**Background**
Owners of private pools want the floor, walls and waterline cleaned without a hose or a floating cable. We need a cordless, tracked pool cleaning robot that draws in dirt, filters the water and returns it. We make moulded household and garden appliances. We have our own plastics, rubber, sheet-metal and machining shops and leak-tested assembly lines. Outside suppliers provide castings, motors, batteries, electronics and standard parts.

**Goals**
- Clean pools up to 12 x 6 m and 4 m deep, climbing the walls to the waterline.
- Travel at 12 m/min or more on the floor and brush a path at least 220 mm wide.
- Move at least 10 m³ of water an hour.
- Catch dirt down to 200 µm and hold 1.4 litres of it. The owner empties the filter without tools, and dirt stays inside while the robot is lifted out.
- Run for 2 hours on a charge, with a rated power of 65 W.
- Allow tracks and brushes to be replaced with hand tools.

**Constraints**
- 30,000 robots a year.
- At most 400 mm long, 420 mm wide and 270 mm high, over everything that sticks out.
- At most 9 kg dry; one person lifts it from the pool.
- The lifting point carries 170 N, which is the robot still full of water.
- IP68 at 4 m, in chlorinated or salt water and in sunlight.
- No more than 30 V anywhere, since people may be in the water.
- It charges from our existing 25.2 V, 2 A charger.
- A 12 mm test finger must not reach the pump's moving parts, even with the filter out.

**Design reasoning**

**What the pool asks for**

The floor is 72 m² and the walls 144 m². A quarter of a metre wide, at 15 m/min on the floor and 8 on the walls, one pass over everything takes about 91 minutes, so two hours leaves time for overlap.

Four metres of water presses with 40 kPa. On a wall, only the pump's jet holds the robot, so weight in water matters more than weight in air. I aim for 1 to 1.5 N heavier than water.

**One dry box in a flooded hull**

Battery, board and all three motors share one sealed housing, with three shaft seals and one gasket. Separate pods would each need their own gasket, and cables sealed at both ends.

The hull round the box is flooded and serves as the pump's suction chamber. From the nose back come brush, box and filter basket. Water enters a 170 x 25 mm slot in the floor, lifts a flap, passes outward through the basket and leaves at the top. Most seams shut to about 0.15 mm, so that little water bypasses the filter.

The box is PC-ABS with 3.5 mm walls. Its long wall, 208 x 128 mm, carries 0.04 x 208 x 128 = 1,065 N at 4 m. Even with all its edges held rigid, a plain plate would bow about 2.5 mm, so ribs stand outside it. Die-cast aluminium would be stiffer even at 2 mm, but it adds about 0.15 kg and corrodes in salt water wherever its coating is scratched.

**Holding on to a wall**

The propeller is 50.6 mm across with 58 mm pitch. At 2,640 rpm it would move 17 m³/h without slip; I expect about 11.5. That is 3.2 l/s through some 1,630 mm² of open grille, so it leaves at 1.95 m/s and pushes with about 6 N. With friction of 0.5 the tracks grip with 3 N, twice the weight in water.

Two foam floats sit high in the nose, and a third fills the tail. A 1.2 mm stainless plate lies under the box; one of 2 mm would weigh 0.9 N more under water, almost a third of the grip. The propeller is glass-filled PP, directly on its motor's shaft.

**Two motors for tracks and brush**

Each side has one 24 V gearmotor, 110 rpm and 0.5 N m. Put straight on a wheel, it would run at 46 m/min, where drag of about 500 x 0.09 x 0.77² = 27 N far exceeds the grip. Instead a 46-tooth gear drives two stepped gears of 32 and 18 teeth, and these drive an 80-tooth ring inside each wheel. The ratio is 80/18 x 32/46 = 3.09.

On the pack's 22.2 V the wheels turn at 33 rpm. One turn moves the track 457 mm, so the robot travels at 15 m/min. At 1.3 N m rated, each track pulls 1.3/0.0727 = 18 N. Grip is therefore the limit, and not torque.

At the 3.5 N m peak the ring's teeth carry 3.5/0.06 = 58 N. If one 18-tooth pinion took it all over its 10 mm of engagement, its teeth would see about 13 MPa. Acetal teeth last at up to about 20 MPa, and run wet without grease.

The front ring also drives the brush through a pinion, an idler and a 28-tooth gear, at 80/28 = 2.86 times wheel speed. The idler makes the brush turn the same way as the wheel. A separate brush motor would add a fourth seal and 310 g inside the box, or 3 N, which is all the grip there is.

**Tracks without a tensioner**

The EPDM tracks are moulded 12 mm short and stretched on by 1.5 %. This saves a sliding axle in sandy water. Both wheels are geared and also tied by the track, so they must be timed. A dimple on each stepped gear faces the central gear, and each wheel has sight holes.

The brush has soft TPE rings on ABS cores. Stretched on, they reach 51.5 mm from an axle 50 mm above the floor, so the fins bend by 1.5 mm.

**A basket lifted from above**

A drawer underneath would spill as the robot leaves the water. The PP basket therefore lifts out through a latched lid on top, and the flap shuts behind the dirt. It holds about 1.6 litres. Its 180 µm nylon mesh has about 500 cm² of open windows, 12 times the inlet slot, so the flow through it is slow.

**Lifting 170 N**

The hand reaches through the sloping nose and under the front of the roof, where a rib stiffens the top panel. The load lies between two pairs of panel screws, and the front pair takes most of it: 170 x 12/15 / 2 = 68 N each. Six larger screws join shell and chassis.

**Moulds for 30,000 a year**

At this volume nearly every piece is injection moulded. The hull is a painted ABS shell on an ASA chassis, under an ASA top. Its main walls are 2.5 to 3.7 mm, drafted, with mostly rounded inside corners. The chassis takes side slides for its gear bays. Wheels, gears, brush halves, tracks and side covers are the same left and right, so one mould design serves 120,000 wheels a year.

Bearing and seal seats are bored after moulding, because a press fit needs a truer bore than the mould gives. Tracks, flaps and the housing's gasket are pressed in rubber. Mesh and the battery's pad are die-cut, and the ballast is stamped.

**Power and leads**

Six cells in series charge to 25.2 V, which suits the charger and stays under 30 V. They are doubled, at 3.5 Ah a cell, so the pack is 22.2 x 7 = 155 Wh. The pump's driver holds it at 2,640 rpm, where it draws about 44 W, and the track motors are rated 8 W each, which leaves 5 W of the 65 for board and light.

Motors, pack, 698 bearings, lip seals, switch and sockets are bought. Three outside leads, for charging, switch and light, plug into sealed sockets on the housing's lid. No cable crosses a moving joint.

**Assembly and service**

Bearings go into the empty housing first, then pack, motors and seals. The lid carries pump motor and board. The closed box is tested with air through a valve before it enters the chassis. The upper body follows, then brushes, gears, wheels and tracks. A track stretches off over the wheels, and a wheel comes off behind its snap-on cover with one screw. Neither opens anything sealed.

**Check against the brief**

- Size: met, about 354 x 377 x 245 mm of the 400 x 420 x 270 allowed.
- Mass: met at the 8 kg budget, under the limit of 9. The pieces are estimated at 7.1 kg, and the trim is set for that. Dense extra mass up to 8 kg would need almost a litre more foam, or the robot will not climb.
- Floor speed: to be tested. The gearing gives 15 m/min, and 12.2 at 18 V with the pack nearly empty, before any slip. If slip takes that below 12, the gearmotors need a faster winding.
- Brushed width: met overall, 260 mm against 220, but a strip of about 12 mm in the middle is not brushed. Whether the buyer allows that gap is still to be asked.
- Flow: to be tested. I expect about 11.5 m³/h. With a motor wound for 2,850 rpm at 24 V it would fall to 9.3 at 18 V, short of the target late in the charge. The pump motor is therefore wound for 3,600 rpm, which leaves 3,600 x 18/24 = 2,700 at 18 V, so its driver can hold 2,640 rpm to the end, at 2.5 A instead of 2.
- Climbing, and cleaning the stated pool: to be tested. As the pump keeps its speed, the grip stays at about 3 N down to 18 V; with the slower motor it would fall to 2 N. At 15 m/min, drag of 500 x 0.09 x 0.25² = 2.8 N plus 1.5 N of weight would exceed it, so the controller must climb at about 8 m/min, where they total 2.3 N.
- Filter: met, 180 µm against 200 and 1.6 litres against 1.4, emptied by hand. Keeping dirt in during a lift is to be tested.
- Two hours: to be tested. At a steady 65 W the pack lasts 22.2 x 7 / 65 = 2.4 hours, where 2.3 Ah cells of the same size would last only 1.6. The larger cells charge more slowly, in 7/2 = 3.5 hours at least, and the ballast is trimmed for their weight.
- Voltage and charger: met, at 25.2 V of the 30 allowed.
- Rated power of 65 W: to be tested, since the motors' nominal draw already comes to 60 W.
- 170 N lift: the front panel screws hold. At worst, lifted by the opening's edge, they carry 170 x 24.5/15 / 2 = 139 N each, against about π x 2.4 x 5 x 20 = 750 N to strip a thread. Bending of the grip and the shell screws' loads are still to be worked out, then tested.
- IP68 at 4 m: to be tested. The box's long walls are estimated to bow 1.4 mm. The central gear's hub may shift 0.16 to 0.24 mm in 0.3 mm of room. Moulding tolerances share that room, so the chassis's holes must be widened if they add up to contact.
- Test finger: met, with every gap round the propeller under 12 mm. The widest gap in the grille narrows to 10.4 mm at its foot, and the bars under the duct stand 7 to 8 mm apart.
- Chlorine, salt and sun: to be tested. Screws, pins and shafts in the water are stainless. Only the shell is painted, and bare ABS would fade outside. Sun also makes ABS brittle, and the top panel carries the lift, so the chassis, top panel, lid, covers and most other unpainted pieces of the outside are moulded in ASA, which costs somewhat more.
- Hand-tool service: met, though the brushes come out only after the tracks and front wheels.
- 30,000 a year: the processes suit it. The chassis mould must be vented at the wheel posts, whose deep ends would otherwise trap air.

Two risks stay open. The brush presses with an estimated 3 N, and 3.7 N would lift the front of the tracks, so the TPE is held to Shore A 60 ± 3, or about 3.4 N at most. That margin is thin and estimated, so the force must be measured, and the fins thinned if needed. The tracks rely on their own stretch, and a track that slackens has to be replaced. How long the stretch lasts in warm pool water must be tested; if too short, a tensioner is needed.

design.py (build123d, millimetres) builds the pieces and their assembly, and ends with product, the parts list, where each made piece names the folder of its shop programs. Its other words: bodies: what moves as one, the first standing still; joins: how the copies of a body hold; joints: a tree, each at 0 in the pose drawn; after: joints that move first; holds_by: the pair that keeps a setting, or hand, or load; stops: copies that meet at the end of a range; couples: gears, screws, belts and cables; rolls: how it runs on the floor; springs: their two ends; cables: drawn only; order: each copy with the way it comes from, and how far; show: about six seconds of the product at work; comes_out: pulls right out; along: threaded on before the wire is fixed; in_place: wound, tied or threaded where it sits; limbs: a latch, tab or flap that bends as part of its piece; yearly: how many are made in a year; spec: the ratings, loads, sizes and flows of such a product; drives: what moves each axis. Part 1 of 4:

FILE: design.py
"""Cordless tracked pool cleaner. The nose points to -x, the left track runs at -y, the floor is z = 0."""

from functools import cache
from math import acos, atan2, cos, degrees, hypot, pi, radians, sin, sqrt, tan

from build123d import *


WALL = 2.5
SEAM = 0.5
SHUT = 0.15  # the gap behind a seam, where the pump could draw water past the filter
DRAFT, SHUT_OFF = 0.7, 4  # the second where the halves of a mould shut on each other
SIDES = (-1, 1)
INSIDE_R, ROOT_R, STEP_R = 1.2, 0.8, 0.5  # inside corners of mouldings: between two walls, at the root of a rib, and at a low step

# Thread-forming screws: pilot, clearance hole, boss
SMALL_PILOT, SMALL_CLEAR, SMALL_BOSS = 2.3, 3.3, 6.2
LARGE_PILOT, LARGE_CLEAR, LARGE_BOSS = 2.8, 4.0, 7.4

# Tracks and wheels
WHEELBASE, AXLE_Z = 184, 81
AXLE_X = WHEELBASE / 2
TRACK_Y, TRACK_W = 165, 37
SEAT_R, BELT_T = 71.5, 4
# A track is moulded this much shorter than its way round the wheels, which stretch it by 1.5 %, or 11 N. It is drawn as moulded
TRACK_SHORT = 12
LOOP_L = WHEELBASE - TRACK_SHORT / 2
LUGS, LUG_ROOT, LUG_TIP = 65, 4.6, 2.4
RIM_TEETH, RUN_TEETH, TOOTH_H = 72, 29, 3
PITCH_R = RIM_TEETH * WHEELBASE / RUN_TEETH / (2 * pi)
TRACK_LAP = 2 * (LOOP_L + pi * PITCH_R)
WHEEL_Y, WHEEL_W, WEB = 148.5, 33, 3
RIM_BORE_R, RING_OUT_R = 66.6, 64.2
POST_D, POST_TOP, POST_PILOT = 34, 174, 3.3
BUSH_T, BUSH_FLANGE = 2, 2
COVER_R, COVER_FACE_R, COVER_H, COVER_WALL = 70.5, 61, 6.5, 2
COVER_TURNS = {-1: 220.8, 1: 144.2}
# One of the five large recesses in a wheel cover, its floor, and the slim one between two: (along, across, corner radius)
PETAL = [(6, 0, 7.5), (37, -22.5, 24), (58.5, -12, 4), (61.5, 0, 38), (58.5, 12, 4), (37, 22.5, 24)]
PETAL_FLOOR = [(17.5, 0, 11), (35, -16.5, 15), (51, -9.5, 4.5), (53.5, 0, 26), (51, 9.5, 4.5), (35, 16.5, 15)]
PETAL_DEPTH = 4.5
SLIT = [(22, -2.2, 0), (36, -3, 40), (56.5, -7.3, 3), (56.5, 7.3, 3), (36, 3, 40), (22, 2.2, 0)]
SLIT_FALL = 0.08

# Brush
BRUSH_X, BRUSH_Z, BRUSH_R = -130, 50, 50.7
# The sleeves are drawn as moulded. Stretched on their cores they grow by about 0.8 in radius, so the floor bends the fins by 1.5.
# At Shore A 60 they press with 3 N; under water, 3.7 N would lift the front lugs
SLEEVE_BORE_R = 29.3
BRUSH_FROM, BRUSH_TO = 5.2, 130.8
FINS, FIN_ROOT_R, FIN_ROOT_T, FIN_TIP_T, CORE_R = 26, 33, 1.8, 1.2, 30.5
SLEEVES, END_SLEEVE_W, SLIT_W = 4, 11.2, 1.2
BRUSH_AXLE_D, AXLE_SHOULDER, AXLE_THREAD_D, AXLE_THREAD_L, AXLE_RELIEF, AXLE_LEAD_IN = 8, 143, 6, 11, 1.5, 0.7
AXLE_PITCH, AXLE_EDGE = 1, 0.3
SUPPORT_SCREW_XS = (BRUSH_X - 10, BRUSH_X - 1)

# Gears in the side bays
MODULE, BACKLASH = 1.5, 0.3
RING, PINION, STEP_WHEEL, CENTRAL, BRUSH_WHEEL = 80, 18, 32, 46, 28
GEAR_Y, GEAR_W, PINION_TOP = 136, 6.5, 158.5
PIN_POST_D = 8.5
STEP_ANGLE, BRUSH_PINION_ANGLE = 37.1, 290
BRUSH_HUB_D, BRUSH_HEX, DRIVE_HUB_D = 16, 13, 14
END_BUSH_HEX, END_BUSH_Y, END_BUSH_L, END_BUSH_FLANGE = 20, 138.3, 5.7, 1.4

# Chassis
BAY_Y, BAY_RIM_Y, BAY_R, BAY_BUMP_R = 135, 145.5, 73.5, 35.5
FLOOR_Z, FLOOR_T, TUB_TOP = 12, 3, 116
HOOD_R, TUB_FRONT, TUB_REAR, TAIL_R = 54, -148, 158, 55
INLET_X, INLET_W, INLET_L, COLLAR_TOP = 74.5, 25, 170, 27
DRAIN_Y, DRAIN_SLOTS, DRAIN_PITCH, DRAIN_ROWS, DRAIN_ROW_PITCH, DRAIN_PEG_X = 55, 6, 13, 3, 9, 98
CHANNEL_X, CHANNEL_Y, CHANNEL_TOP = 42, 126.5, 154  # they end inside the bays, so that the pump draws no water through them
TOWER_X, TOWER_Y, TOWER_TOP = -134, 95, 154
EAR_R, EAR_ANGLE, EAR_Y = 66, 63, 143.2
BAND_SCREW_Y, BAND_SCREW_Z, BAND_FRONT = 126.5, 110.5, -157.5
SIDE_COVER_Y, ARCH_R, BAND_R, BAND_CENTRE = 183, 74, 98, 109

# Shell in plan at each height: z, nose, how far the nose bows back, half width fore and aft, corner radius fore and aft, tail
HULL = [
    (110, -158.6, 1, 143.8, 143.6, 18, 14, 158.2),
    (130, -155, 1.2, 143.5, 143, 18, 16, 157.2),
    (149, -148, 1.5, 143.1, 141, 18, 19, 156.2),
    (166, -140.5, 1.9, 142.4, 136.8, 18, 22, 155.3),
    (182, -132, 2.4, 141.2, 134, 18.5, 24, 154.4),
    (196, -123, 3.2, 139.5, 132.6, 19.5, 25, 153.6),
    (210, -112, 4.4, 137.3, 131.5, 21.5, 25, 152.8),
    (224, -99, 5.4, 135, 130.5, 24, 25, 152),
    (242, -79, 6, 132, 129.3, 25, 25, 151),
]
# Roof along the robot: x, height at its edge, crown over the handle, depth and half width of the trough down its middle
ROOF = [
    (-130, 220.5, 12, 7, 53),
    (-80, 222, 15, 7, 53.5),
    (-52, 221, 13, 7, 55.5),
    (-22, 218.5, 8.3, 7, 60),
    (27, 210, 1.5, 7, 66),
    (79, 191.3, 0, 4.6, 67),
    (119, 164, 0, 4, 67),
    (148, 134, 0, 4, 67),
    (170, 105, 0, 4, 67),
]
CROWN = [(0, 1), (35, 0.92), (62, 0.72), (80, 0.48), (100, 0.16), (118, 0.02), (134, 0), (150, 0)]  # y, share of the crown
TROUGH_FRONT, TROUGH_CORNER, SHOULDER_R = -72, 7, 2.2
CREASE = [(-112, 177, -1.5), (-88, 176, 0.5), (-40, 172, 1), (20, 166, 1.1), (70, 160.5, 1), (98, 157.5, -1.5)]  # along each flank: x, z, how proud
FLANK_LIP_X, FLANK_LIP_L, FLANK_LIP_H = 0, 46, 3
RIDGE = [(-85, 77, -0.3), (-70, 77, 0.6), (-40, 79, 0.8), (0, 82, 0.9), (40, 86, 0.8), (72, 81, -0.6)]  # each side of the trough: x, y of its outer crease, how proud
DECK_Y, LID_SEAM_X, LID_SEAM, LID_END_Z = 131.5, 26.5, 0.3, 153
DECK = [(-125.5, 0, 300), (-124.5, 49, 11), (-96.5, 64.5, 8), (-89, DECK_Y, 21), (150, DECK_Y, 0)]  # half of the black top, in plan
GRIP_HOLE = [(-122.3, 0, 300), (-121.4, 42.5, 5), (-93.5, 53.5, 5), (-94.5, 0, 300)]
PLINTH = [(-37, 41, 8), (40, 56, 0)]
PLINTH_Z, PLINTH_TILT, PLINTH_BEVEL = 217, 12, 4
BRIDGE_R, BEZEL, BEZEL_END = 4, 6.5, -97
PUMP_X, OUTLET_R, GRILLE_R, GRILLE_PROUD = -15.5, 26.5, 30, 2.8
PORT_X, PORT_Y, PORT_WELL_D, BUTTON_WELL_D, WELL_Z = -38, 99, 36, 26, 212
DIMPLE_X = -20
SHANK_HOLE, SOCKET_FLATS = 16.3, 14.5  # the flats take the cap's torque
WINDOW_X, WINDOW_Y, WINDOW_L, WINDOW_W, WINDOW_TOP = -69.5, 105, 21, 27, 225.5
LENS_Z, LENS_L, LENS_W = 155.5, 58, 10.5
BEAM_X, BEAM_Z, GRIP_SCREW_X, GRIP_SCREW_Y, PANEL_SCREW_Y = -70, 218, -85, 81, 121
PANEL_SCREWS = [(x, s * y) for x, y in ((GRIP_SCREW_X, GRIP_SCREW_Y), (BEAM_X, PANEL_SCREW_Y), (10, PANEL_SCREW_Y)) for s in SIDES]
POCKET_SCREWS = [(-80, s * 63) for s in SIDES]
GRILLE_SCREW_Y, GRILLE_EAR_Z = 37, 205
CHUTE = [(-126, 196.8), (-101, 191), (-79, 187.1), (-57, 186.2)]  # floor of the handle pocket: x, z

# Lid, latch and hinges
LATCH_X, LATCH_Z, LATCH_HALF, LATCH_TOP, LATCH_FRONT = 32.5, 205.2, 53, 211, 28.6
SPRING_Z, SPRING_D, SPRING_WIRE, SPRING_COILS, SPRING_END, SPRING_FREE = 194, 5, 0.6, 11, 46, 19
HINGE_X, HINGE_Z, HINGE_Y = 141, 128, 116
HINGE_SCREW_XS, HINGE_PAD_Z, HINGE_PAD_T = (88, 100), 163, 4.2

# Sealed motor housing
BOX_X0, BOX_X1, BOX_Y, BOX_Z0, BOX_Z1, BOX_WALL = -70, 26, 104, 22, 150, 3.5
BOX_CORNER, BOX_FLANGE, GASKET_D, GASKET_OUT, LID_SCREW_OUT = 9, 11.5, 3, 1.2, 7.5
BALLAST_T, BALLAST_Z = 1.2, 17
BOX_FEET = [(x, s * 80) for x in (-50, 6) for s in SIDES]
SPIGOT_D, SPIGOT_Z = 7, 14.8
DRIVE_SEAT_Y, DRIVE_PCD, PUMP_PCD = 98, 32, 38
SHAFT_D, SHAFT_FLATS, SEAL_D, SEAL_W, BEARING_W = 8, 6, 19, 7, 6
SHAFT_PLAY = 0.02  # the motors' shafts are ground to 8 f6, and slide into their 698 bearings by hand
PACK_X, PACK_L, PACK_W, PACK_H = -22, 70, 112, 38
BOARD_X, BOARD_Y, BOARD_L, BOARD_W, BOARD_Z = -22, 63.5, 80, 66, 138
BOARD_HOLES = [(i * (BOARD_L / 2 - 4), j * (BOARD_W / 2 - 4)) for i in SIDES for j in SIDES]
# The middle of each plug on the main board
PLUGS = {"battery": (-31.5, -15), "charge": (-21, -4), "switch": (-33.5, 8.5), "light": (-33.5, 17.5), "pump": (-21.65, 27.5), "left": (0, 28.5), "right": (10, -28.5)}
LEAD_D = 4
LID_SOCKETS, TEST_VALVE = [(x, -72) for x in (-51, -22, 7)], (-51, -39)
CLAMP_X, CLAMP_SCREW_Y, CLAMP_FOOT_Z, PAD_T = -38, 66, 37.5, 4
DUCT_Z, DUCT_LEG_R, PROPELLER_Z = 176, 39, 178
PROPELLER_R, PROPELLER_PITCH, BLADES = 25.3, 58, 3  # 11.5 m3 an hour
BLADE = [(6, 12, 2.4), (13, 20, 2.1), (19, 25, 1.8), (26, 25, 1.4)]  # radius, chord, thickness

# Filter basket
BASKET_X, BASKET_L, BASKET_W, BASKET_Z0, BASKET_Z1, BASKET_WALL = 82, 78, 204, 21, 146, 2
THROAT_TOP, MESH_T = 50, 0.3
GUIDE_Z, GUIDE_PLAY = 31, 0.6


# ---------------------------------------------------------------- features that many pieces share


def slope(angle):
    return tan(radians(angle))


def polar(r, angle, centre=(0, 0)):
    return centre[0] + r * cos(radians(angle)), centre[1] + r * sin(radians(angle))


def outline(corners, grow=0):
    """A face through (x, y, corner radius) points that run anticlockwise, grown outward by grow."""
    points = [Vector(c[0], c[1]) for c in corners]
    bends = []
    for k, corner in enumerate(corners):
        come, go = (points[k] - points[k - 1]).normalized(), (points[(k + 1) % len(points)] - points[k]).normalized()
        turn = atan2(come.cross(go).Z, come.dot(go))
        out = Vector(come.Y + go.Y, -come.X - go.X).normalized()
        tip = points[k] + out * (grow / cos(turn / 2))
        if len(corner) < 3 or not corner[2]:
            bends.append([tip])
            continue
        hand = 1 if turn > 0 else -1
        r = max(corner[2] + hand * grow, 0.3)
        run = r * tan(abs(turn) / 2)
        bends.append([tip - come * run, tip - out * (hand * r * (1 / cos(turn / 2) - 1)), tip + go * run])
    edges = []
    for bend, after in zip(bends, bends[1:] + bends[:1]):
        edges += [Edge.make_three_point_arc(*bend)] if len(bend) == 3 else []
        edges.append(Edge.make_line(bend[-1], after[0]))
    return Face(Wire(edges))


def rect(x0, x1, y0, y1, r=0):
    (x0, x1), (y0, y1) = sorted((x0, x1)), sorted((y0, y1))
    return [(x0, y0, r), (x1, y0, r), (x1, y1, r), (x0, y1, r)]


def both_sides(half):
    """A whole outline from its +y half, which is listed from nose to tail."""
    return [(x, -y, r) for x, y, r in half] + [c for c in reversed(half) if c[1]]


def hexagon(across_flats):
    return [polar(across_flats / sqrt(3), 60 * k) for k in range(6)]


def between(faces, heights, on=Plane.XY):
    return Solid.make_loft([on.offset(h).location * f.outer_wire() for f, h in zip(faces, heights)], ruled=True)


def pad(corners, z0, z1, draft=0, grow=0, on=Plane.XY, mode=Mode.ADD):
    """An outline extruded from z0 to z1; it narrows toward z1 by its draft."""
    if draft:
        add(between([outline(corners, grow), outline(corners, grow - abs(z1 - z0) * slope(draft))], (z0, z1), on), mode=mode)
    else:
        add(Solid.extrude(on.offset(z0).location * outline(corners, grow), on.z_dir * (z1 - z0)), mode=mode)


def pocket(corners, z0, z1, draft=0, grow=0, on=Plane.XY):
    pad(corners, z0, z1, draft, grow, on, Mode.SUBTRACT)


def turned(profile, on=Plane.XY, mode=Mode.ADD):
    """A (radius, height, corner radius) profile revolved about the plane's normal."""
    add(on.location * Solid.revolve(Plane.XZ.location * outline(profile), 360, Axis.Z), mode=mode)


def boss(d, z0, z1, draft=DRAFT, on=Plane.XY, mode=Mode.ADD):
    """A round post, d across at z0, that narrows toward z1."""
    turned([(0, z0), (d / 2, z0), (d / 2 - abs(z1 - z0) * slope(draft), z1), (0, z1)], on, mode)


def bore(d, z0, z1, draft=0, on=Plane.XY):
    boss(d, z0, z1, draft, on, Mode.SUBTRACT)


def pilot(d, z0, z1, on=Plane.XY, mode=Mode.SUBTRACT):
    """The cored hole for a thread-forming screw, open at z0."""
    boss(d + 0.1, z0, z1, DRAFT, on, mode)


def pilot_pin(d, z0, z1, on=Plane.XY):
    """The same as a solid, for holes that are cut together."""
    pilot(d, z0, z1, on, Mode.ADD)


def flat_bore(z0, z1):
    """The seat for a motor shaft with two flats, across x: open at z0, snug at z1."""
    wider = (z1 - z0) * slope(DRAFT)
    with BuildPart() as seat:
        boss(SHAFT_D + 2 * wider, z0, z1)
        pad(rect(-SHAFT_FLATS / 2, SHAFT_FLATS / 2, -SHAFT_D, SHAFT_D), z0, z1, DRAFT, grow=wider, mode=Mode.INTERSECT)
    add(seat.part, mode=Mode.SUBTRACT)


def blend(builder, radius, where=lambda at: True):
    """Rounds the sharp inside corners of a part; where picks them by their middles."""
    met, corners = {}, []
    for face in builder.faces():
        for edge in face.edges():
            if edge in met and where(at := edge @ 0.5) and face.normal_at(at).cross(met[edge].normal_at(at)).dot(edge % 0.5) < -0.4:
                corners.append(edge)
            met[edge] = face
    fillet(corners, radius)


def side_plane(side, x=0, z=0, y=0, angle=0):
    """A plane across the robot whose normal points out of that side; its x stands at angle above the robot's x."""
    return Plane((x, side * y, z), x_dir=(cos(radians(angle)), 0, sin(radians(angle))), z_dir=(0, side, 0))


def smooth(rows, at, column):
    """A column of a table, on a smooth curve through its rows."""
    k = max(0, min(len(rows) - 2, sum(r[0] <= at for r in rows) - 1))
    rates = [(b[column] - a[column]) / (b[0] - a[0]) for a, b in zip(rows, rows[1:])]
    steps = [b[0] - a[0] for a, b in zip(rows, rows[1:])]
    leans = [rates[0], *((p * j + q * i) / (i + j) for p, q, i, j in zip(rates, rates[1:], steps, steps[1:])), rates[-1]]
    t, h = (at - rows[k][0]) / steps[k], steps[k]
    return (1 - t) ** 2 * ((1 + 2 * t) * rows[k][column] + t * h * leans[k]) + t * t * ((3 - 2 * t) * rows[k + 1][column] + (t - 1) * h * leans[k + 1])


def lean(rows, at, column):
    return smooth(rows, at + 0.5, column) - smooth(rows, at - 0.5, column)


# ---------------------------------------------------------------- the skin; inset gives the same form so far inside

ROOF_STATIONS = range(ROOF[0][0], ROOF[-1][0] + 1, 25)
PLINTH_PLANE = Plane((PUMP_X, 0, PLINTH_Z), x_dir=(1, 0, -slope(PLINTH_TILT)), z_dir=(slope(PLINTH_TILT), 0, 1))
LENS_LEAN = lean(HULL, LENS_Z, 1)
LENS_PLANE = Plane((smooth(HULL, LENS_Z, 1), 0, LENS_Z), x_dir=(LENS_LEAN, 0, 1), z_dir=(-1, 0, LENS_LEAN))
LID_END_X = min(range(100, 150), key=lambda x: abs(smooth(ROOF, x, 1) - LID_END_Z))
LID_END_TILT = 14


def roof_z(x, inset=0):
    return smooth(ROOF, x, 1) - inset * hypot(1, lean(ROOF, x, 1))


@cache
def hull(inset):
    sections = []
    for z, nose, bow, fore, aft, r_fore, r_aft, tail in HULL:
        nose += inset * hypot(1, lean(HULL, z, 1))
        fore, aft, tail = fore - inset, aft - inset, tail - inset
        corner = nose + bow * (fore / 110) ** 2
        with BuildSketch(Plane.XY.offset(z)) as plan:
            with BuildLine():
                ThreePointArc((corner, fore), (nose, 0), (corner, -fore))
                Polyline((corner, -fore), (tail, -aft), (tail, aft), (corner, fore))
            make_face()
            fillet(plan.vertices().filter_by(lambda v: v.X < 0), r_fore - inset)
            fillet(plan.vertices().filter_by(lambda v: v.X > tail - 1), r_aft - inset)
        sections.append(plan.sketch.face().outer_wire())
    return Solid.make_loft(sections)


@cache
def under_edge(inset):
    """All that lies under the roof's edge line."""
    line = [(x, roof_z(x, inset)) for x in ROOF_STATIONS]
    with BuildPart() as body:
        with BuildSketch(Plane.XZ.offset(-CROWN[-1][0])):
            with BuildLine():
                Spline(line)
                Polyline(line[-1], (line[-1][0], 80), (-170, 80), (-170, line[0][1]), line[0])
            make_face()
        extrude(amount=2 * CROWN[-1][0], dir=(0, -1, 0))
    return body.solid()


@cache
def under_roof(inset):
    """All that lies under the crowned roof."""
    across = [(-y, share) for y, share in reversed(CROWN[1:])] + CROWN
    sections = []
    for x in ROOF_STATIONS:
        line = [Vector(x, y, roof_z(x, inset) + share * smooth(ROOF, x, 2)) for y, share in across]
        feet = [line[-1], Vector(x, line[-1].Y, 80), Vector(x, line[0].Y, 80), line[0]]
        sections.append(Wire([Edge.make_spline(line, parameters=[y for y, _ in across]), *(Edge.make_line(a, b) for a, b in zip(feet, feet[1:]))]))
    return Solid.make_loft(sections)


@cache
def trough(inset):
    """The hollow down the middle of the roof, behind the handle."""
    sections = []
    for x in ROOF_STATIONS[1:]:
        floor, half = roof_z(x, smooth(ROOF, x, 3) + inset), smooth(ROOF, x, 4) + inset * 0.6
        sections.append(Wire.make_polygon([(x, -half, floor), (x, half, floor), (x, half + 20, floor + 40), (x, -half - 20, floor + 40)]))
    with BuildPart() as body:
        add(Solid.make_loft(sections))
        ends = [both_sides([(TROUGH_FRONT + back, y, TROUGH_CORNER), (TROUGH_FRONT + back + 100, y + 45, 0), (260, y + 45, 0)]) for back, y in ((28, 43), (-2, 61))]
        with BuildPart(mode=Mode.INTERSECT):
            add(between([outline(end, inset) for end in ends], (200, 240)))
            pad(rect(0, 220, -100, 100), 90, 230)
    return body.solid()


@cache
def plinth(inset):
    """The raised deck round the pump outlet."""
    with BuildPart() as body:
        pad(both_sides(PLINTH), 190, 228, draft=12, grow=6 - inset)
        front = PLINTH[0][0] - PUMP_X + inset * 0.4
        if inset < WALL:
            add(Solid.extrude((PLINTH_PLANE.location * Plane.XZ.offset(-70).location) * outline([(front - 10, -10 - inset), (front + PLINTH_BEVEL + 10, 10 - inset), (front - 10, 10)]), (0, -140, 0)), mode=Mode.SUBTRACT)
        else:
            pocket(rect(-90, 90, -90, 90), -inset, 40, on=PLINTH_PLANE)
            fillet(body.faces().sort_by(Axis.Z)[-1].edges(), INSIDE_R)
        with Locations((PUMP_X, 0)):
            boss(2 * (GRILLE_R + 4.2 - inset), 190, 228, 2)
        pocket(rect(-90, 90, -90, 90), -inset, 40, on=PLINTH_PLANE)
    return body.solid()


def crown_z(x, y):
    return roof_z(x) + smooth(CROWN, y, 1) * smooth(ROOF, x, 2)


def on_roof(x, y):
    """The plane that touches the crowned roof."""
    return Plane((x, y, crown_z(x, y)), z_dir=(crown_z(x - 0.5, y) - crown_z(x + 0.5, y), crown_z(x, y - 0.5) - crown_z(x, y + 0.5), 1))


def ridge(side):
    """The low ridge beside the trough, which fades at both ends."""
    sections = []
    for x, crease, proud in RIDGE:
        corners = [(55, min(proud, 0) - 1), (crease - 9, proud), (crease + 0.5, min(proud, 0) - 0.05), (crease, -2), (55, -2)]
        sections.append(Wire.make_polygon([(x, side * y, crown_z(x, y) + up) for y, up in corners]))
    return Solid.make_loft(sections)


@cache
def top_body(inset, deck=True):
    with BuildPart() as body:
        add(hull(inset))
        add(under_roof(inset), mode=Mode.INTERSECT)
        if not inset:
            fillet([e for e in body.edges() if e.center().Z > 115 and e.center().Z > roof_z(e.center().X) - 1], BRIDGE_R)
            add([ridge(side) for side in SIDES])
        add(trough(inset), mode=Mode.SUBTRACT)
        if deck:
            add(plinth(inset))
    return body.solid()


@cache
def lid_room(grow):
    """What the black top takes out of the shell; its rear edge is cut on a slant, so that the lid swings clear."""
    on = Plane((LID_END_X, 0, LID_END_Z), x_dir=(0, 1, 0), z_dir=(1, 0, slope(LID_END_TILT)))
    with BuildPart() as body:
        pad(both_sides(DECK), 140, 250, grow=grow)
        pad(rect(-DECK_Y - 1, DECK_Y + 1, 0, 190, 14), -280, 40, grow=grow, on=on, mode=Mode.INTERSECT)
    return body.solid()


def bay_outline(grow=0):
    """A side bay as seen from the side: round both axles, with a bump round the brush."""
    with BuildSketch() as plan:
        with Locations((0, AXLE_Z)):
            SlotCenterToCenter(WHEELBASE, 2 * (BAY_R + grow))
        with Locations((BRUSH_X, BRUSH_Z)):
            Circle(BAY_BUMP_R + grow)
    return plan.face()


def flare(side):
    """The low ridge along a flank, which fades at both ends."""

    def flank(x, z):
        fore, aft, nose, tail = (smooth(HULL, z, column) for column in (3, 4, 1, 7))
        return fore + (aft - fore) * (x - nose) / (tail - nose)

    sections = []
    for x, z, proud in CREASE:
        corners = [(flank(x, 150) + min(proud, 0.3), 150), (flank(x, z) + proud, z), (flank(x, z + 3.5) - 1.8, z + 3.5), (flank(x, z) - 2, z), (flank(x, 150) - 2, 150)]
        sections.append(Wire.make_polygon([(x, side * y, z) for y, z in corners]))
    return Solid.make_loft(sections)


def flank_lip(side):
    """The low swell on the middle of a flank's lower edge."""
    foot = AXLE_Z + BAY_R - 1
    with BuildPart() as lip:
        with BuildSketch(side_plane(side, FLANK_LIP_X, foot, 140)):
            Ellipse(FLANK_LIP_L / 2, FLANK_LIP_H + 2)
        extrude(amount=3, taper=35)
    return lip.solid()


def nose_corners(grow=0):
    """What rounds off the nose's lower corners."""
    with BuildPart() as corners:
        pad(rect(-150, 150, 100, TUB_TOP + 7), -170, -140, on=Plane.YZ)
        pocket([(-124, TUB_TOP + 0.1, 16), (124, TUB_TOP + 0.1, 16), (142, TUB_TOP + 10), (-142, TUB_TOP + 10)], -170, -140, grow=-grow, on=Plane.YZ)
    return corners.part


def lens_slot():
    return Solid.extrude(LENS_PLANE.offset(-8).location * outline(lens_outline(), 0.15), LENS_PLANE.z_dir * 12)


def lens_outline():
    return rect(-LENS_L / 2, LENS_L / 2, -LENS_W / 2, LENS_W / 2, LENS_W / 2 - 0.05)


LEDGE_TOP, LEDGE_T, LEDGE_W, LEDGE_END, CUP_DEPTH = WALL + SHUT, 2, 8, 116, 8


def cup_z(x):
    """Where the top panel's bosses stand on the shell."""
    return round(roof_z(x) - WALL - CUP_DEPTH)


@cache
def make_shell():
    with BuildPart() as rebate:
        pad(both_sides(DECK), 130, 250, grow=SEAM)
        add(under_edge(LEDGE_TOP), mode=Mode.SUBTRACT)
        pad(rect(-122, LEDGE_END + 2, -150, 150), 130, 250, mode=Mode.INTERSECT)
        fillet([e for e in rebate.edges() if abs(e.center().Y) > 50 and abs(e.center().Z - roof_z(e.center().X, LEDGE_TOP)) < 0.3], ROOT_R)
    with BuildPart() as ledge:
        add(hull(WALL / 2))
        add(under_edge(WALL * 0.6), mode=Mode.INTERSECT)
        add(under_edge(LEDGE_TOP + LEDGE_T), mode=Mode.SUBTRACT)
        pad(rect(-110, LEDGE_END, -150, 150), 140, 250, mode=Mode.INTERSECT)
        add(rebate.part, mode=Mode.SUBTRACT)
        pocket(rect(-84, 200, LEDGE_W - DECK_Y, DECK_Y - LEDGE_W, 10), 140, 250)
        pocket(rect(-130, 0, -74, 74), 140, 250)
    with BuildPart() as posts:  # for four of the six screws from the chassis
        with Locations(*[(x, s * CHANNEL_Y) for x in (-CHANNEL_X, CHANNEL_X) for s in SIDES]):
            boss(LARGE_BOSS + 2.2, 225, CHANNEL_TOP)
        add(under_edge(LEDGE_TOP + 1), mode=Mode.INTERSECT)
    with BuildPart() as nose_posts:
        with Locations(*[(TOWER_X, s * TOWER_Y) for s in SIDES]):
            boss(LARGE_BOSS + 0.6, 190, TOWER_TOP)
        add(hull(WALL / 2), mode=Mode.INTERSECT)
    with BuildPart() as gussets:  # they tie the cups that carry the handle to the walls
        for side in SIDES:
            pad(rect(-125, GRIP_SCREW_X - 5, side * GRIP_SCREW_Y - 1.1, side * GRIP_SCREW_Y + 1.1), roof_z(GRIP_SCREW_X, LEDGE_TOP + 1), 205, DRAFT)
            pad(rect(BEAM_X - 1.1, BEAM_X + 1.1, side * (PANEL_SCREW_Y + 5), side * 140), roof_z(BEAM_X, LEDGE_TOP + 1), 205, DRAFT)
        add(hull(WALL / 2), mode=Mode.INTERSECT)
    with BuildPart() as rim:  # beside the hinges, which stop against it
        add(hull(WALL / 2) & under_edge(WALL * 0.6))
        add(under_edge(WALL + 1.3), mode=Mode.SUBTRACT)
        pad(rect(LEDGE_END - 1, HINGE_X - 3, -150, 150), 130, 250, mode=Mode.INTERSECT)
        pocket(rect(0, 200, -HINGE_Y - 7, HINGE_Y + 7), 130, 250)
        add(lid_room(SEAM), mode=Mode.SUBTRACT)
    with BuildPart() as shell:
        add(hull(0))
        add(under_edge(0), mode=Mode.INTERSECT)
        fillet([e for e in shell.edges() if e.center().Z > 115 and abs(e.center().Z - roof_z(e.center().X)) < 1], SHOULDER_R)
        add(hull(WALL) & under_edge(WALL), mode=Mode.SUBTRACT)
        add([swell(side) for side in SIDES for swell in (flare, flank_lip)])
        add(lid_room(SEAM), mode=Mode.SUBTRACT)
        with BuildPart(mode=Mode.SUBTRACT):
            pad(rect(-170, 170, -150, 150), 100, TUB_TOP + SHUT)
            add([Solid.extrude(Plane.XZ.offset(side * (DECK_Y - 0.3)).location * bay_outline(SHUT), (0, -side * 20, 0)) for side in SIDES])
        add(nose_corners(), mode=Mode.SUBTRACT)
        add(ledge.part)
        blend(shell, INSIDE_R, lambda at: abs(at.Z - roof_z(at.X, LEDGE_TOP + LEDGE_T)) < 0.3)
        add(gussets.part)
        blend(shell, ROOT_R, lambda at: at.X < BEAM_X + 2 and abs(at.Y) > 76 and 205.5 < at.Z < roof_z(at.X, LEDGE_TOP + LEDGE_T - 0.3))
        with BuildPart():
            add([rim.part, posts.part, nose_posts.part])
            for x, y in PANEL_SCREWS:
                with Locations((x, y)):
                    boss(12.4, roof_z(x, LEDGE_TOP + 1), cup_z(x) - 2, 1.5)
        with BuildPart(mode=Mode.SUBTRACT):
            with Locations(*[(x, s * CHANNEL_Y) for x in (-CHANNEL_X, CHANNEL_X) for s in SIDES]):
                pilot_pin(LARGE_PILOT, CHANNEL_TOP, CHANNEL_TOP + 14)
                boss(6.3, 225, CHANNEL_TOP + 13)
            with Locations(*[(TOWER_X, s * TOWER_Y) for s in SIDES]):
                pilot_pin(LARGE_PILOT, TOWER_TOP, TOWER_TOP + 14)
            for x, y in PANEL_SCREWS:
                with Locations((x, y)):
                    boss(8.2, roof_z(x), cup_z(x), 1.5)
                    boss(SMALL_CLEAR, cup_z(x) - 3, cup_z(x), 0)
            add(lens_slot())
    return shell.solid()


def top_skin(deck):
    with BuildPart() as skin:
        add(top_body(0, deck))
        add(top_body(WALL, deck), mode=Mode.SUBTRACT)
        add(lid_room(0), mode=Mode.INTERSECT)
        x0, x1 = (-140, LID_SEAM_X - LID_SEAM / 2) if deck else (LID_SEAM_X + LID_SEAM / 2, 160)
        pad(rect(x0, x1, -150, 150), 140, 250, mode=Mode.INTERSECT)
    return skin.solid()


def hanging(posts, deck=True):
    """Bosses and ribs, ended inside the roof's wall."""
    return posts & top_body(WALL / 2, deck)


POCKET_EAR_Z, CATCH_Z, CATCH_HALF = 222, 196, 11
WINDOW_SEAT_Z = 220.5


def window_outline():
    return rect(WINDOW_X - WINDOW_L / 2, WINDOW_X + WINDOW_L / 2, WINDOW_Y - WINDOW_W / 2, WINDOW_Y + WINDOW_W / 2, 4)


def bezel_room(grow=0):
    """Behind the nose, as deep as the handle opening's black rim reaches."""
    with BuildPart() as room:
        pad(rect(-140, BEZEL_END + grow, -70, 70), 180, 240, -3)
        add(hull(BEZEL + grow), mode=Mode.SUBTRACT)
    return room.part


@cache
def make_top_panel():
    with BuildPart() as skirt:  # from the crown down to the shell's ledge, each side of the handle
        pad(both_sides(DECK), 210, 240, grow=-0.05)
        pocket(both_sides(DECK), 210, 240, grow=-2)
        pad(rect(-100, GRIP_SCREW_X - 2, -118, 118), 210, 240, mode=Mode.INTERSECT)
        pocket(rect(-140, 0, -62, 62), 210, 240)
        add(under_edge(WALL), mode=Mode.SUBTRACT)
    with BuildPart() as bezel:
        add(chute(2.2) & hull(WALL / 2))
        add(bezel_room(), mode=Mode.INTERSECT)
        add(chute(0) & Solid.extrude(outline(both_sides(GRIP_HOLE)), (0, 0, 250)), mode=Mode.SUBTRACT)
    with BuildPart() as rim:  # round the grille
        with Locations((PUMP_X, 0)):
            boss(2 * GRILLE_R + 5.2, 205, 230, 1)
        pocket(rect(-60, 60, -60, 60), GRILLE_PROUD, 30, on=PLINTH_PLANE)
        fillet(rim.faces().filter_by(GeomType.PLANE).sort_by(Axis.Z)[-1].edges(), 1.5)
        pocket(rect(-60, 60, -60, 60), -1, -30, on=PLINTH_PLANE)
    with BuildPart() as posts:
        for x, y in PANEL_SCREWS:
            with Locations((x, y)):
                boss(SMALL_BOSS + 0.4, 235, cup_z(x))
        with Locations(*POCKET_SCREWS):
            boss(SMALL_BOSS + 0.4, 240, POCKET_EAR_Z)
        with Locations(*[(PUMP_X, s * GRILLE_SCREW_Y) for s in SIDES]):
            boss(SMALL_BOSS + 0.3, 225, GRILLE_EAR_Z)
        add(skirt.part)
        pad(rect(LID_SEAM_X - 3, LID_SEAM_X - 0.4, -CATCH_HALF, CATCH_HALF), 212, CATCH_Z, DRAFT)
        pocket([(LID_SEAM_X - 4, CATCH_Z - 1), (LID_SEAM_X, CATCH_Z - 1), (LID_SEAM_X - 4, CATCH_Z + 3)], -20, 20, on=Plane.XZ)  # the catch's face looks away from the latch pin
        pad(window_outline(), 232, WINDOW_SEAT_Z - 2, DRAFT, grow=2.5)
        for side in SIDES:  # ribs from the beam to the handle's screws
            pad(rect(GRIP_SCREW_X, BEAM_X, side * GRIP_SCREW_Y - 1.2, side * GRIP_SCREW_Y + 1.2), 236, roof_z(BEAM_X, LEDGE_TOP - 0.7), DRAFT)
            pad(rect(GRIP_SCREW_X + 0.8, GRIP_SCREW_X + 3.2, side * 56, side * GRIP_SCREW_Y), 238, POCKET_EAR_Z + 0.4, DRAFT)
    with BuildPart() as wells:
        for side, well in ((-1, PORT_WELL_D), (1, BUTTON_WELL_D)):
            with Locations((PORT_X, side * PORT_Y)):
                boss(well + 2 * WALL, 232, WELL_Z - WALL, 1.5)
    with BuildPart() as walls:  # the back of the handle pocket and the plinth's end
        pad(rect(CHUTE[-1][0] + 0.1, CHUTE[-1][0] + 2.7, -53, 53), 220, CHUTE[-1][1] - WALL, DRAFT)
        pad(rect(LID_SEAM_X - 2.2, LID_SEAM_X - LID_SEAM / 2, -58, 58), 208, roof_z(LID_SEAM_X, smooth(ROOF, LID_SEAM_X, 3) + WALL), DRAFT)
    with BuildPart() as beam:  # under the handle
        pad(rect(BEAM_X - 1.25, BEAM_X + 1.25, -58, 58), 236, BEAM_Z, DRAFT)
        for side in SIDES:
            pad(rect(BEAM_X - 1.25, BEAM_X + 1.25, side * 55.5, side * (PANEL_SCREW_Y - 7.5)), 236, 210, DRAFT)
    with BuildPart() as panel:
        add(top_skin(True))
        blend(panel, ROOT_R, lambda at: at.X > PUMP_X - GRILLE_R - 5 and abs(at.Y) < 52 and at.Z < PLINTH_Z)  # round the plinth's foot
        blend(panel, ROOT_R, lambda at: at.X > PUMP_X and 60 < abs(at.Y) < 72 or TROUGH_FRONT < at.X < PUMP_X and at.Z < PLINTH_Z)  # along the trough, and round its front
        blend(panel, INSIDE_R, lambda at: at.X < TROUGH_FRONT - 5 and abs(at.Y) < 1)  # under the handle
        add(hanging(wells.part))
        blend(panel, INSIDE_R, lambda at: at.X < DIMPLE_X and hypot(at.X - PORT_X, abs(at.Y) - PORT_Y) < PORT_WELL_D / 2 + 3)
        add(hanging(walls.part))
        blend(panel, ROOT_R, lambda at: abs(at.Y) < 1 and (abs(at.X - LID_SEAM_X + 2.2) < 0.3 or abs(at.X - CHUTE[-1][0] - 2.7) < 0.3 and at.Z < 212.5))
        add(hanging(beam.part))
        blend(panel, ROOT_R, lambda at: 1 < abs(at.X - BEAM_X) < 1.5 and at.Z > BEAM_Z + 1)
        add(hanging(posts.part))
        blend(panel, ROOT_R, lambda at: min(hypot(at.X - x, abs(at.Y) - y) for x, y in (PANEL_SCREWS[-1], (PUMP_X, GRILLE_SCREW_Y))) < SMALL_BOSS / 2 + 0.4)
        blend(panel, ROOT_R, lambda at: abs(at.Z - WINDOW_SEAT_Z + 2) < 0.01 and hypot(at.X - BEAM_X, at.Y - WINDOW_Y) < 8)
        blend(panel, ROOT_R, lambda at: hypot(at.X - LID_SEAM_X + 3, at.Y) < 0.5 and at.Z > CATCH_Z + 6)  # the catch's root
        blend(panel, STEP_R, lambda at: GRIP_SCREW_X < at.X < BEAM_X - 4 and 65 < abs(at.Y) < GRIP_SCREW_Y + 2 and at.Z > POCKET_EAR_Z + 3.5)
        pocket(both_sides(GRIP_HOLE), 180, 240)
        add(bezel.part)
        blend(panel, STEP_R, lambda at: at.X < BEZEL_END - 5 and 48.5 < abs(at.Y) < 50 and 210 < at.Z < 213)
        add(rim.part)
        blend(panel, STEP_R, lambda at: hypot(at.X - PUMP_X + GRILLE_R + 2.3, at.Y) < 1 and abs(PLINTH_PLANE.to_local_coords(at).Z) < 0.05)
        with BuildPart(mode=Mode.SUBTRACT):
            with Locations((PUMP_X, 0)):
                boss(2 * (GRILLE_R + SHUT), 205, 230, 0)
            for side, well in ((-1, PORT_WELL_D), (1, BUTTON_WELL_D)):
                with Locations((PORT_X, side * PORT_Y)):
                    r = well / 2 + 0.3
                    turned([(0, WELL_Z), (r - (232 - WELL_Z) * slope(1.5), WELL_Z, ROOT_R), (r, 232), (0, 232)])
                    boss(SHANK_HOLE, WELL_Z - 4, WELL_Z, 0)
            boss(BUTTON_WELL_D + 7, 2, -2, 45, on_roof(PORT_X, PORT_Y))
            boss(5, 0.5, -1, 45, on_roof(DIMPLE_X, PORT_Y))
            pad(window_outline(), 232, WINDOW_SEAT_Z, DRAFT, grow=0.6)
        with Locations((PORT_X, -PORT_Y)):
            with PolarLocations(0, 2):
                pad(rect(SOCKET_FLATS / 2 + 0.1, SHANK_HOLE / 2 + 1, -5, 5), WELL_Z - WALL, WELL_Z)
        blend(panel, STEP_R, lambda at: abs(at.Z - WINDOW_SEAT_Z) < 0.01 and abs(at.X - WINDOW_X) < WINDOW_L / 2 + 1 and abs(at.Y - WINDOW_Y) < WINDOW_W / 2 + 1)
        with Locations(*[(x, y, cup_z(x)) for x, y in PANEL_SCREWS], *[(*at, POCKET_EAR_Z) for at in POCKET_SCREWS], *[(PUMP_X, s * GRILLE_SCREW_Y, GRILLE_EAR_Z) for s in SIDES]):
            pilot(SMALL_PILOT, 0, 8)
    return panel.solid()


def chute_section(floor):
    return [(-42, floor, 7), (42, floor, 7), (55.5, 245), (-55.5, 245)]


def chute(inset):
    """The room in the handle pocket, with its wall so far outward."""
    return Solid.make_loft([Plane.YZ.offset(x).location * outline(chute_section(z), inset).outer_wire() for x, z in CHUTE])


def pocket_ear(x, y):
    return rect(x - 5, x + 5, y * 0.75, y * 1.08, 3)


def beam_notch(grow=0):
    """Where the top panel's beam crosses the pocket's walls."""
    pocket(rect(BEAM_X - 1.8, BEAM_X + 1.8, -70, 70), BEAM_Z - 0.4, 245, -3, grow)


def make_handle_pocket():
    with BuildPart() as tray:
        add(chute(2.2))
        for x, y in POCKET_SCREWS:
            pad(pocket_ear(x, y), POCKET_EAR_Z - WALL, POCKET_EAR_Z)
            add(between([outline(rect(x - half, x + half, y * 0.75, y * share)) for half, share in ((6.2, 0.865), (6.6, 0.86))], (POCKET_EAR_Z - WALL, 240)))
        add(chute(0), mode=Mode.SUBTRACT)
        add(top_body(WALL + SHUT), mode=Mode.INTERSECT)
        add(bezel_room(SHUT), mode=Mode.SUBTRACT)
        beam_notch()
        with Locations(*POCKET_SCREWS):
            bore(SMALL_CLEAR, POCKET_EAR_Z - WALL, POCKET_EAR_Z)
    return tray.solid()


GRILLE_FOOT_Z, GRILLE_RINGS, GRILLE_SPOKES = GRILLE_EAR_Z - WALL, (5.7, 18.3), 6


def make_grille():
    foot, top, lip = GRILLE_FOOT_Z, 230, 1.2
    lean_in = (top - foot) * slope(0.9)
    collar = [(OUTLET_R - 0.2, foot), (GRILLE_R, foot), (GRILLE_R - lean_in, top), (OUTLET_R - 0.2 + lean_in, top)]
    with BuildPart() as web:
        with Locations((PUMP_X, 0)):
            for r in GRILLE_RINGS:
                turned([(r - 1.1, foot), (r + 1.1, foot), (r + 1.1 - lean_in, top), (r - 1.1 + lean_in, top)])
            with PolarLocations(0, GRILLE_SPOKES):
                pad(rect(GRILLE_RINGS[0], OUTLET_R + 1.5, -1, 1), foot, top, 0.55)
        blend(web, ROOT_R)
    with BuildPart() as roots:  # the spokes are blended into the collar up to its rounded lip
        with Locations((PUMP_X, 0)):
            turned(collar)
        add(web.part)
        blend(roots, ROOT_R)
        pocket(rect(-60, 60, -60, 60), GRILLE_PROUD - 1.5 * lip, 30, on=PLINTH_PLANE)
    with BuildPart() as grille:
        with Locations((PUMP_X, 0)):
            turned(collar)
        pocket(rect(-60, 60, -60, 60), GRILLE_PROUD, 30, on=PLINTH_PLANE)
        fillet(grille.faces().filter_by(GeomType.PLANE).sort_by(Axis.Z)[-1].inner_wires()[0].edges(), lip)
        add([web.part, roots.part])
        pocket(rect(-60, 60, -60, 60), GRILLE_PROUD, 30, on=PLINTH_PLANE)
        with BuildPart():
            for side in SIDES:
                pad(rect(PUMP_X - 4.5, PUMP_X + 4.5, side * (OUTLET_R + 1), side * (GRILLE_SCREW_Y + 4.5), 2), foot, GRILLE_EAR_Z)
                with Locations((PUMP_X, side * GRILLE_SCREW_Y)):
                    bore(SMALL_CLEAR, foot, GRILLE_EAR_Z)
    return grille.solid()


CAP_Z, CAP_H, CAP_WAIST, PIP_NECK = WELL_Z + 3, 27, 16.5, 1.2
CAP_THREAD_D, CAP_PITCH, CAP_THREAD_L, CAP_SEAT = 22, 1.5, 8.5, 11.2


def make_port_cap():
    with BuildPart() as cap:
        turned([(0, 0), (14.2, 0), (14, CAP_WAIST - 1), (13.1, CAP_WAIST + 0.5), (12.9, CAP_H, 1.2), (0, CAP_H)])
        turned([(0, CAP_H - 1), (3.2, CAP_H - 1), (3.2, CAP_H + PIP_NECK), (4, CAP_H + PIP_NECK), (3.95, CAP_H + 2.8, 1.2), (0, CAP_H + 2.8)])
        with PolarLocations(0, 28):
            add(between([outline(rect(12.5, r, -w, w)) for r, w in ((15.7, 0.95), (15.5, 0.78), (13.6, 0.7))], (0, CAP_WAIST - 1.5, CAP_WAIST + 0.3)))
        with PolarLocations(0, 14):
            pad(rect(12.3, 13.8, -0.65, 0.65), CAP_WAIST - 1, CAP_H - 3.5, DRAFT)
        r, core = CAP_THREAD_D / 2, (CAP_THREAD_D - CAP_PITCH) / 2
        turned([(0, 0), (r + 0.5, 0), (r, 0.5), (r, CAP_THREAD_L), (core, CAP_THREAD_L), (core, CAP_SEAT), (8.6, CAP_SEAT), (8.4, CAP_H - 2.5), (2, CAP_H - 2.5), (1.9, CAP_H), (0, CAP_H)], mode=Mode.SUBTRACT)
    return cap.solid()


CAP_GASKET_T, CAP_GASKET_D, CAP_GASKET_BORE = 1.5, 20.9, 14.5


def make_cap_gasket():
    with BuildPart() as gasket:
        with BuildSketch():
            Circle(CAP_GASKET_D / 2)
            Circle(CAP_GASKET_BORE / 2, mode=Mode.SUBTRACT)
        extrude(amount=CAP_GASKET_T)
    return gasket.solid()


BUTTON_Z, BUTTON_TRAVEL, PLUNGER_D = WELL_Z + 4, 1.5, 8  # pressed home, it is still 0.5 clear of the switch


def make_button():
    r = BUTTON_WELL_D / 2 - 1
    with BuildPart() as button:
        turned([(PLUNGER_D / 2 + 0.25, 0), (6, 0), (6, 2), (r - 1.6, 2), (r - 1.6, 0), (r, 0), (r - 0.05, 3.6, 1), (0, 3.6), (0, 2), (PLUNGER_D / 2 - 0.04, 2), (PLUNGER_D / 2 - 0.04, 0.3)])
    return button.solid()


def make_radio_window():
    """The raised black plate beside the button."""
    with BuildPart() as window:
        pad(window_outline(), WINDOW_SEAT_Z + 0.05, WINDOW_TOP, 1)
        fillet(window.edges().group_by(Axis.Z)[-1], 1)
        pocket(window_outline(), WINDOW_SEAT_Z, WINDOW_TOP - 1.8, 1, grow=-2)
    return window.solid()


LENS_BACK, LIGHT_Z, LIGHT_L, LIGHT_W, LIGHT_T, LIGHT_LEAD = -13.5, -6.3, 56, 10, 1.0, 20


def light_outline():
    return rect(-LIGHT_L / 2, LIGHT_L / 2, -LIGHT_W / 2, LIGHT_W / 2, 1)

def make_lens():
    """Its z points out of the nose."""
    face = [LENS_PLANE.to_local_coords(Vector(smooth(HULL, z, 1), 0, z)) for z in (LENS_Z - 30, LENS_Z, LENS_Z + 30)]
    with BuildPart() as lens:
        pad(lens_outline(), -4.8, 1, 0.6, grow=0.05)
        with BuildSketch(Plane.XZ):
            with BuildLine():
                ThreePointArc(*[(p.X, p.Z) for p in face])
                Polyline((face[2].X, face[2].Z), (face[2].X, 5), (face[0].X, 5), (face[0].X, face[0].Z))
            make_face()
        extrude(amount=LENS_W, both=True, mode=Mode.SUBTRACT)
        pad(light_outline(), LENS_BACK, -4.5, DRAFT, grow=2.2)
        pocket(light_outline(), LENS_BACK, LIGHT_Z, DRAFT, grow=0.3)
        pocket(lens_outline(), LIGHT_Z, -2.7, 1.5, grow=-1.7)
    return lens.solid()


BAND_BACK, BAND_FLOOR = TUB_FRONT - 0.1, 2.3


def make_brush_cover():
    """The band under the nose. Its z points forward, its y up."""
    depth, half, high = BAND_BACK - BAND_FRONT, DECK_Y - 0.1, (TUB_TOP - BRUSH_Z - HOOD_R - 0.6) / 2
    low = BAND_SCREW_Z - (TUB_TOP - high)
    with BuildPart() as band:
        pad(rect(-half, half, -high - low, high - low, 1), 0, depth, DRAFT)
        pocket(rect(-BAND_SCREW_Y + 5.5, BAND_SCREW_Y - 5.5, -high - low + 2, high - low - 2), 0, depth - 2.3, DRAFT)
        blend(band, INSIDE_R)
        with GridLocations(60, 1, 3, 1):
            pad(rect(-0.7, 0.7, -high - low + 1, high - low - 1), depth - 1, 0, DRAFT)
        blend(band, ROOT_R, lambda at: at.Z > 1)
        with Locations(*[(s * BAND_SCREW_Y, 0) for s in SIDES]):
            bore(6.8, depth, BAND_FLOOR, DRAFT)
            bore(SMALL_CLEAR, 0, depth)
        pocket(rect(-0.4, 0.4, -high - 2, high - low - 1), depth - 0.4, depth)  # an arrow at the middle
        with Locations((0, high - low - 1)):
            with PolarLocations(0, 2, 235, 140):
                pocket(rect(0, 4.5, -0.35, 0.35), depth - 0.4, depth)
    return band.solid()


# ---------------------------------------------------------------- filter lid, latch and hinges

LATCH_FACET_Y, LATCH_FACET = 47, 20
LATCH_TILT, LATCH_CHEEK, HOOK_HALF, HOOK_T, TRAY_FRONT = 11, 4, 8, 2.5, 36.5
LATCH_PLANE = Plane((LATCH_FRONT, 0, LATCH_TOP), x_dir=(1, 0, -slope(LATCH_TILT)), z_dir=(slope(LATCH_TILT), 0, 1))
LATCH_PIN_D, LATCH_PIN_L, LATCH_REST = 2, 10, (44, 30)
BARB_TIP_Z, LATCH_BORE = CATCH_Z + 1, LATCH_PIN_D - 0.02
LUG_Y, LUG_W, LATCH_FOOT = LATCH_HALF - LATCH_CHEEK - 0.3, 3, LATCH_Z - 2.6
LATCH_PLAN = [(LATCH_FRONT, LATCH_HALF, 1), (43.5, LATCH_HALF, 2), (55, 33, 45), (58.5, 0, 120)]


def spring_tray():
    return rect(TRAY_FRONT - 1, SPRING_END, -SPRING_D / 2 - 0.3, SPRING_D / 2 + 0.3)


def arch_blade(side, half, z0, z1, mode=Mode.ADD):
    """Across the arch over a latch pin, whose two faces lean.."""
    inner, outer = ([(side * (y + way * (z - at) * slope(SHUT_OFF)), z) for z in (z0, z1)] for y, at, way in ((LUG_Y - LUG_W, LATCH_Z, 1), (LUG_Y, LATCH_FOOT, -1)))
    pad([inner[0], *outer, inner[1]][::side], LATCH_X - half, LATCH_X + half, on=Plane.YZ, mode=mode)


def make_filter_lid():
    with BuildPart() as posts:
        with Locations(*[(x, s * HINGE_Y) for x in HINGE_SCREW_XS for s in SIDES]):
            boss(SMALL_BOSS + 0.7, 195, HINGE_PAD_Z)
        pad(rect(TRAY_FRONT, SPRING_END + 2.2, -5, 5), 205, SPRING_Z - SPRING_D / 2 - 2.2, DRAFT)
    with BuildPart() as coaming:  # the latch shuts on it, so that little water is drawn in round the hook
        pad(rect(LID_SEAM_X + LID_SEAM / 2, SPRING_END + 2.6, -HOOK_HALF - 2.4, HOOK_HALF + 2.4), 195, 210, DRAFT)
        pocket(rect(LID_SEAM_X - 1, SPRING_END + 0.6, -HOOK_HALF - 0.5, HOOK_HALF + 0.5), 195, 210, -DRAFT)
        pocket(rect(-9, 40, -60, 60), -2.2 - SHUT, 9, on=LATCH_PLANE)
        pocket([(LID_SEAM_X, LATCH_Z - 0.5), (LATCH_X - 3, LATCH_Z - 0.5), (LATCH_X + 2.5, LATCH_Z + 4.5), (LID_SEAM_X, LATCH_Z + 4.5)], -20, 20, on=Plane.XZ)
        add(top_body(WALL / 2, False), mode=Mode.SUBTRACT)
    with BuildPart() as lid:
        add(top_skin(False))
        blend(lid, ROOT_R, lambda at: 60 < abs(at.Y) < 72)  # along the trough
        add(hanging(posts.part, False))
        add(coaming.part)
        with BuildPart(mode=Mode.SUBTRACT):
            for x in HINGE_SCREW_XS:
                with Locations(*[(x, s * HINGE_Y) for s in SIDES]):
                    pilot_pin(SMALL_PILOT, HINGE_PAD_Z, round(roof_z(x, WALL + 0.7)))
            pad(rect(LID_SEAM_X, TRAY_FRONT + 0.3, -HOOK_HALF - 0.5, HOOK_HALF + 0.5), 185, 212)
            pad(spring_tray(), SPRING_Z - SPRING_D / 2 - 0.2, 205, -DRAFT)
        r, foot = LATCH_PIN_D / 2 + 0.15, LATCH_Z - 4.6
        for side in SIDES:  # each latch pin lies under an arch and in a cradle
            cradle = side * (LUG_Y - LUG_W), side * (LUG_Y - 2 * LUG_W)
            with BuildPart():
                pad([(LATCH_X - 2.5, foot), (LATCH_X + 2.5, foot - 1), (LATCH_X + 2.35, LATCH_Z + 2.35, 2.3), (LATCH_X - 2.35, LATCH_Z + 2.35, 2.3)], -LATCH_HALF, LATCH_HALF, on=Plane.XZ)
                arch_blade(side, 3, 195, 210, Mode.INTERSECT)
            pad([(LATCH_X - 2.5, foot), (LATCH_X + 2.5, foot - 1), (LATCH_X + 2.4, LATCH_Z), (LATCH_X - 2.4, LATCH_Z)], -cradle[0], -cradle[1], on=Plane.XZ)
            arch_blade(side, r, 195, LATCH_Z, Mode.SUBTRACT)
            bore(2 * r, LUG_Y - 2 * LUG_W, LUG_Y, on=side_plane(side, LATCH_X, LATCH_Z))
            x, y = LATCH_REST
            with BuildPart():  # the latch rests on these
                pad(rect(x - 1, x + 1, side * (y - 3), side * (y + 3)), roof_z(x, smooth(ROOF, x, 3) + 1), 210, DRAFT)
                pocket(rect(-9, 40, -60, 60), -2.2, 9, on=LATCH_PLANE)
    return lid.solid()


def make_latch():
    back = LATCH_FRONT + HOOK_T
    with BuildPart() as latch:
        pad(both_sides(LATCH_PLAN), LATCH_FOOT, 213, DRAFT)
        pocket(rect(-9, 40, -60, 60), 0, 9, on=LATCH_PLANE)
        fillet(latch.faces().sort_by(Axis.Z)[-1].edges(), 0.7)
        for side in SIDES:  # a facet at each end
            pocket(rect(-9, 40, -12, 12), 0, 9, on=Plane(LATCH_PLANE.location * Location((0, side * LATCH_FACET_Y, 0), (-side * LATCH_FACET, 0, 0))))
        with BuildPart(mode=Mode.SUBTRACT):
            pad(rect(LATCH_FRONT - 1, 70, LATCH_CHEEK - LATCH_HALF, LATCH_HALF - LATCH_CHEEK), 195, 213, DRAFT, grow=0.1)
            pocket(rect(-9, 40, -60, 60), -2.2, 9, on=LATCH_PLANE)
            pocket(rect(LATCH_FRONT - 2, LATCH_FRONT + 1.2, -60, 60), LATCH_Z + 1.6, 213)
        pocket([(LATCH_FRONT - 1, LATCH_Z - 2.7), (LATCH_X - 1.2, LATCH_Z - 2.7), (LATCH_FRONT - 1, LATCH_Z + 1.4)], -60, 60, on=Plane.XZ)
        hook = [(LATCH_FRONT + 0.25, SPRING_Z - 3), (back, SPRING_Z - 3), (back + 0.2, LATCH_TOP - 2), (LATCH_FRONT, LATCH_TOP - 2), (LATCH_FRONT - 0.2, CATCH_Z - 0.6), (LID_SEAM_X - 0.7, CATCH_Z - 0.6), (LID_SEAM_X - 2.9, BARB_TIP_Z + 0.6), (LID_SEAM_X - 3.6, BARB_TIP_Z), (LID_SEAM_X - 2, SPRING_Z - 0.6)]
        with BuildPart():
            pad(hook, -HOOK_HALF, HOOK_HALF, on=Plane.XZ)
            pad(rect(0, 60, -HOOK_HALF, HOOK_HALF), LATCH_TOP, SPRING_Z - 4, SHUT_OFF, mode=Mode.INTERSECT)
        with BuildPart():  # a rib stiffens the hook and keeps the spring in its tray
            pad(rect(back - 0.5, SPRING_END - 4, -0.9, 0.9), LATCH_TOP, SPRING_Z + SPRING_D / 2 + 0.8, DRAFT)
            pocket(rect(-9, 40, -60, 60), -1, 9, on=LATCH_PLANE)
        for side in SIDES:
            bore(LATCH_BORE, LATCH_HALF - LATCH_CHEEK - 1, LATCH_HALF + 1, on=side_plane(side, LATCH_X, LATCH_Z))
    return latch.solid()


def make_latch_spring():
    with BuildPart() as spring:
        with BuildSketch():
            Circle(SPRING_D / 2)
            Circle(SPRING_D / 2 - SPRING_WIRE, mode=Mode.SUBTRACT)
        extrude(amount=SPRING_FITTED)
    return spring.solid()


SPRING_FROM = LATCH_FRONT + HOOK_T + 0.08
SPRING_FITTED = SPRING_END - SPRING_FROM
NECK_R, NECK_T, NECK_W, NECK_END, HINGE_HUB = 31.6, 4.2, 12, 214, 15.8
HINGE_PIN_D, HINGE_PIN_L, HINGE_PIN_HEAD, HINGE_PIN_Y = 4, 20, 7.3, 142.5


def make_hinge():
    """A gooseneck about its pin."""
    inner, outer = NECK_R - NECK_T / 2, NECK_R + NECK_T / 2
    pad_z, pad_end = HINGE_PAD_Z - HINGE_Z, HINGE_SCREW_XS[0] - HINGE_X - 5
    spoke = [polar(NECK_T / 2, NECK_END + turn) for turn in (-90, 90)]
    elbow = [polar(r, NECK_END + turn * degrees(NECK_T / 2 / r)) for r, turn in ((inner, -1), (outer, 1))]
    sweep_from = 140

    def neck(grow):
        top = [polar(inner, sweep_from), (-29, pad_z, 1), (pad_end, pad_z), (pad_end, pad_z - HINGE_PAD_T), (-32.3, pad_z - HINGE_PAD_T, 2), polar(outer, sweep_from + 2)]
        steps = range(1, 6)
        out = [(*polar(outer + 0.2, sweep_from + 2 + (NECK_END + 2 - sweep_from) * k / 6), outer * 0.9) for k in steps]
        back = [(*polar(inner + 0.2, sweep_from + (NECK_END - 4 - sweep_from) * k / 6), inner * 0.9) for k in reversed(steps)]
        return outline([*top, *out, (*elbow[1], 2), spoke[1], spoke[0], (*elbow[0], 1), *back], grow)

    with BuildPart() as hinge:
        for side in SIDES:
            add(between([neck(0), neck(-NECK_W / 2 * slope(DRAFT))], (0, side * NECK_W / 2)))
            boss(9.2, 0, side * HINGE_HUB)
        pad(rect(pad_end + 0.5, -34, pad_z - HINGE_PAD_T, pad_z), -NECK_W / 2, NECK_W / 2)
        for side in SIDES:
            bore(HINGE_PIN_D + 0.45, side * HINGE_HUB, 0, DRAFT)
            bore(HINGE_PIN_D + 2.4, side * HINGE_HUB, side * (HINGE_HUB - 1.5), 45)
        for x in HINGE_SCREW_XS:
            bore(SMALL_CLEAR, -1, HINGE_PAD_T + 1, on=Plane((x - HINGE_X, pad_z, 0), z_dir=(0, -1, 0)))
    return hinge.solid()


# ---------------------------------------------------------------- gear trains: the same on both sides, places as (x, z)


def centres(a, b):
    return MODULE * (a + b) / 2


def bearing_of(a, b):
    return degrees(atan2(b[1] - a[1], b[0] - a[0]))


def meshed(at, teeth, turn, other_at, other_teeth):
    """How a gear stands that meshes with one that stands at turn."""
    way = bearing_of(at, other_at)
    return way + 180 + 180 / other_teeth - (turn - way) * teeth / other_teeth


def in_ring(ring_turn, way):
    return way + (ring_turn - way) * RING / PINION


AXLES = {end: (end * AXLE_X, AXLE_Z) for end in SIDES}
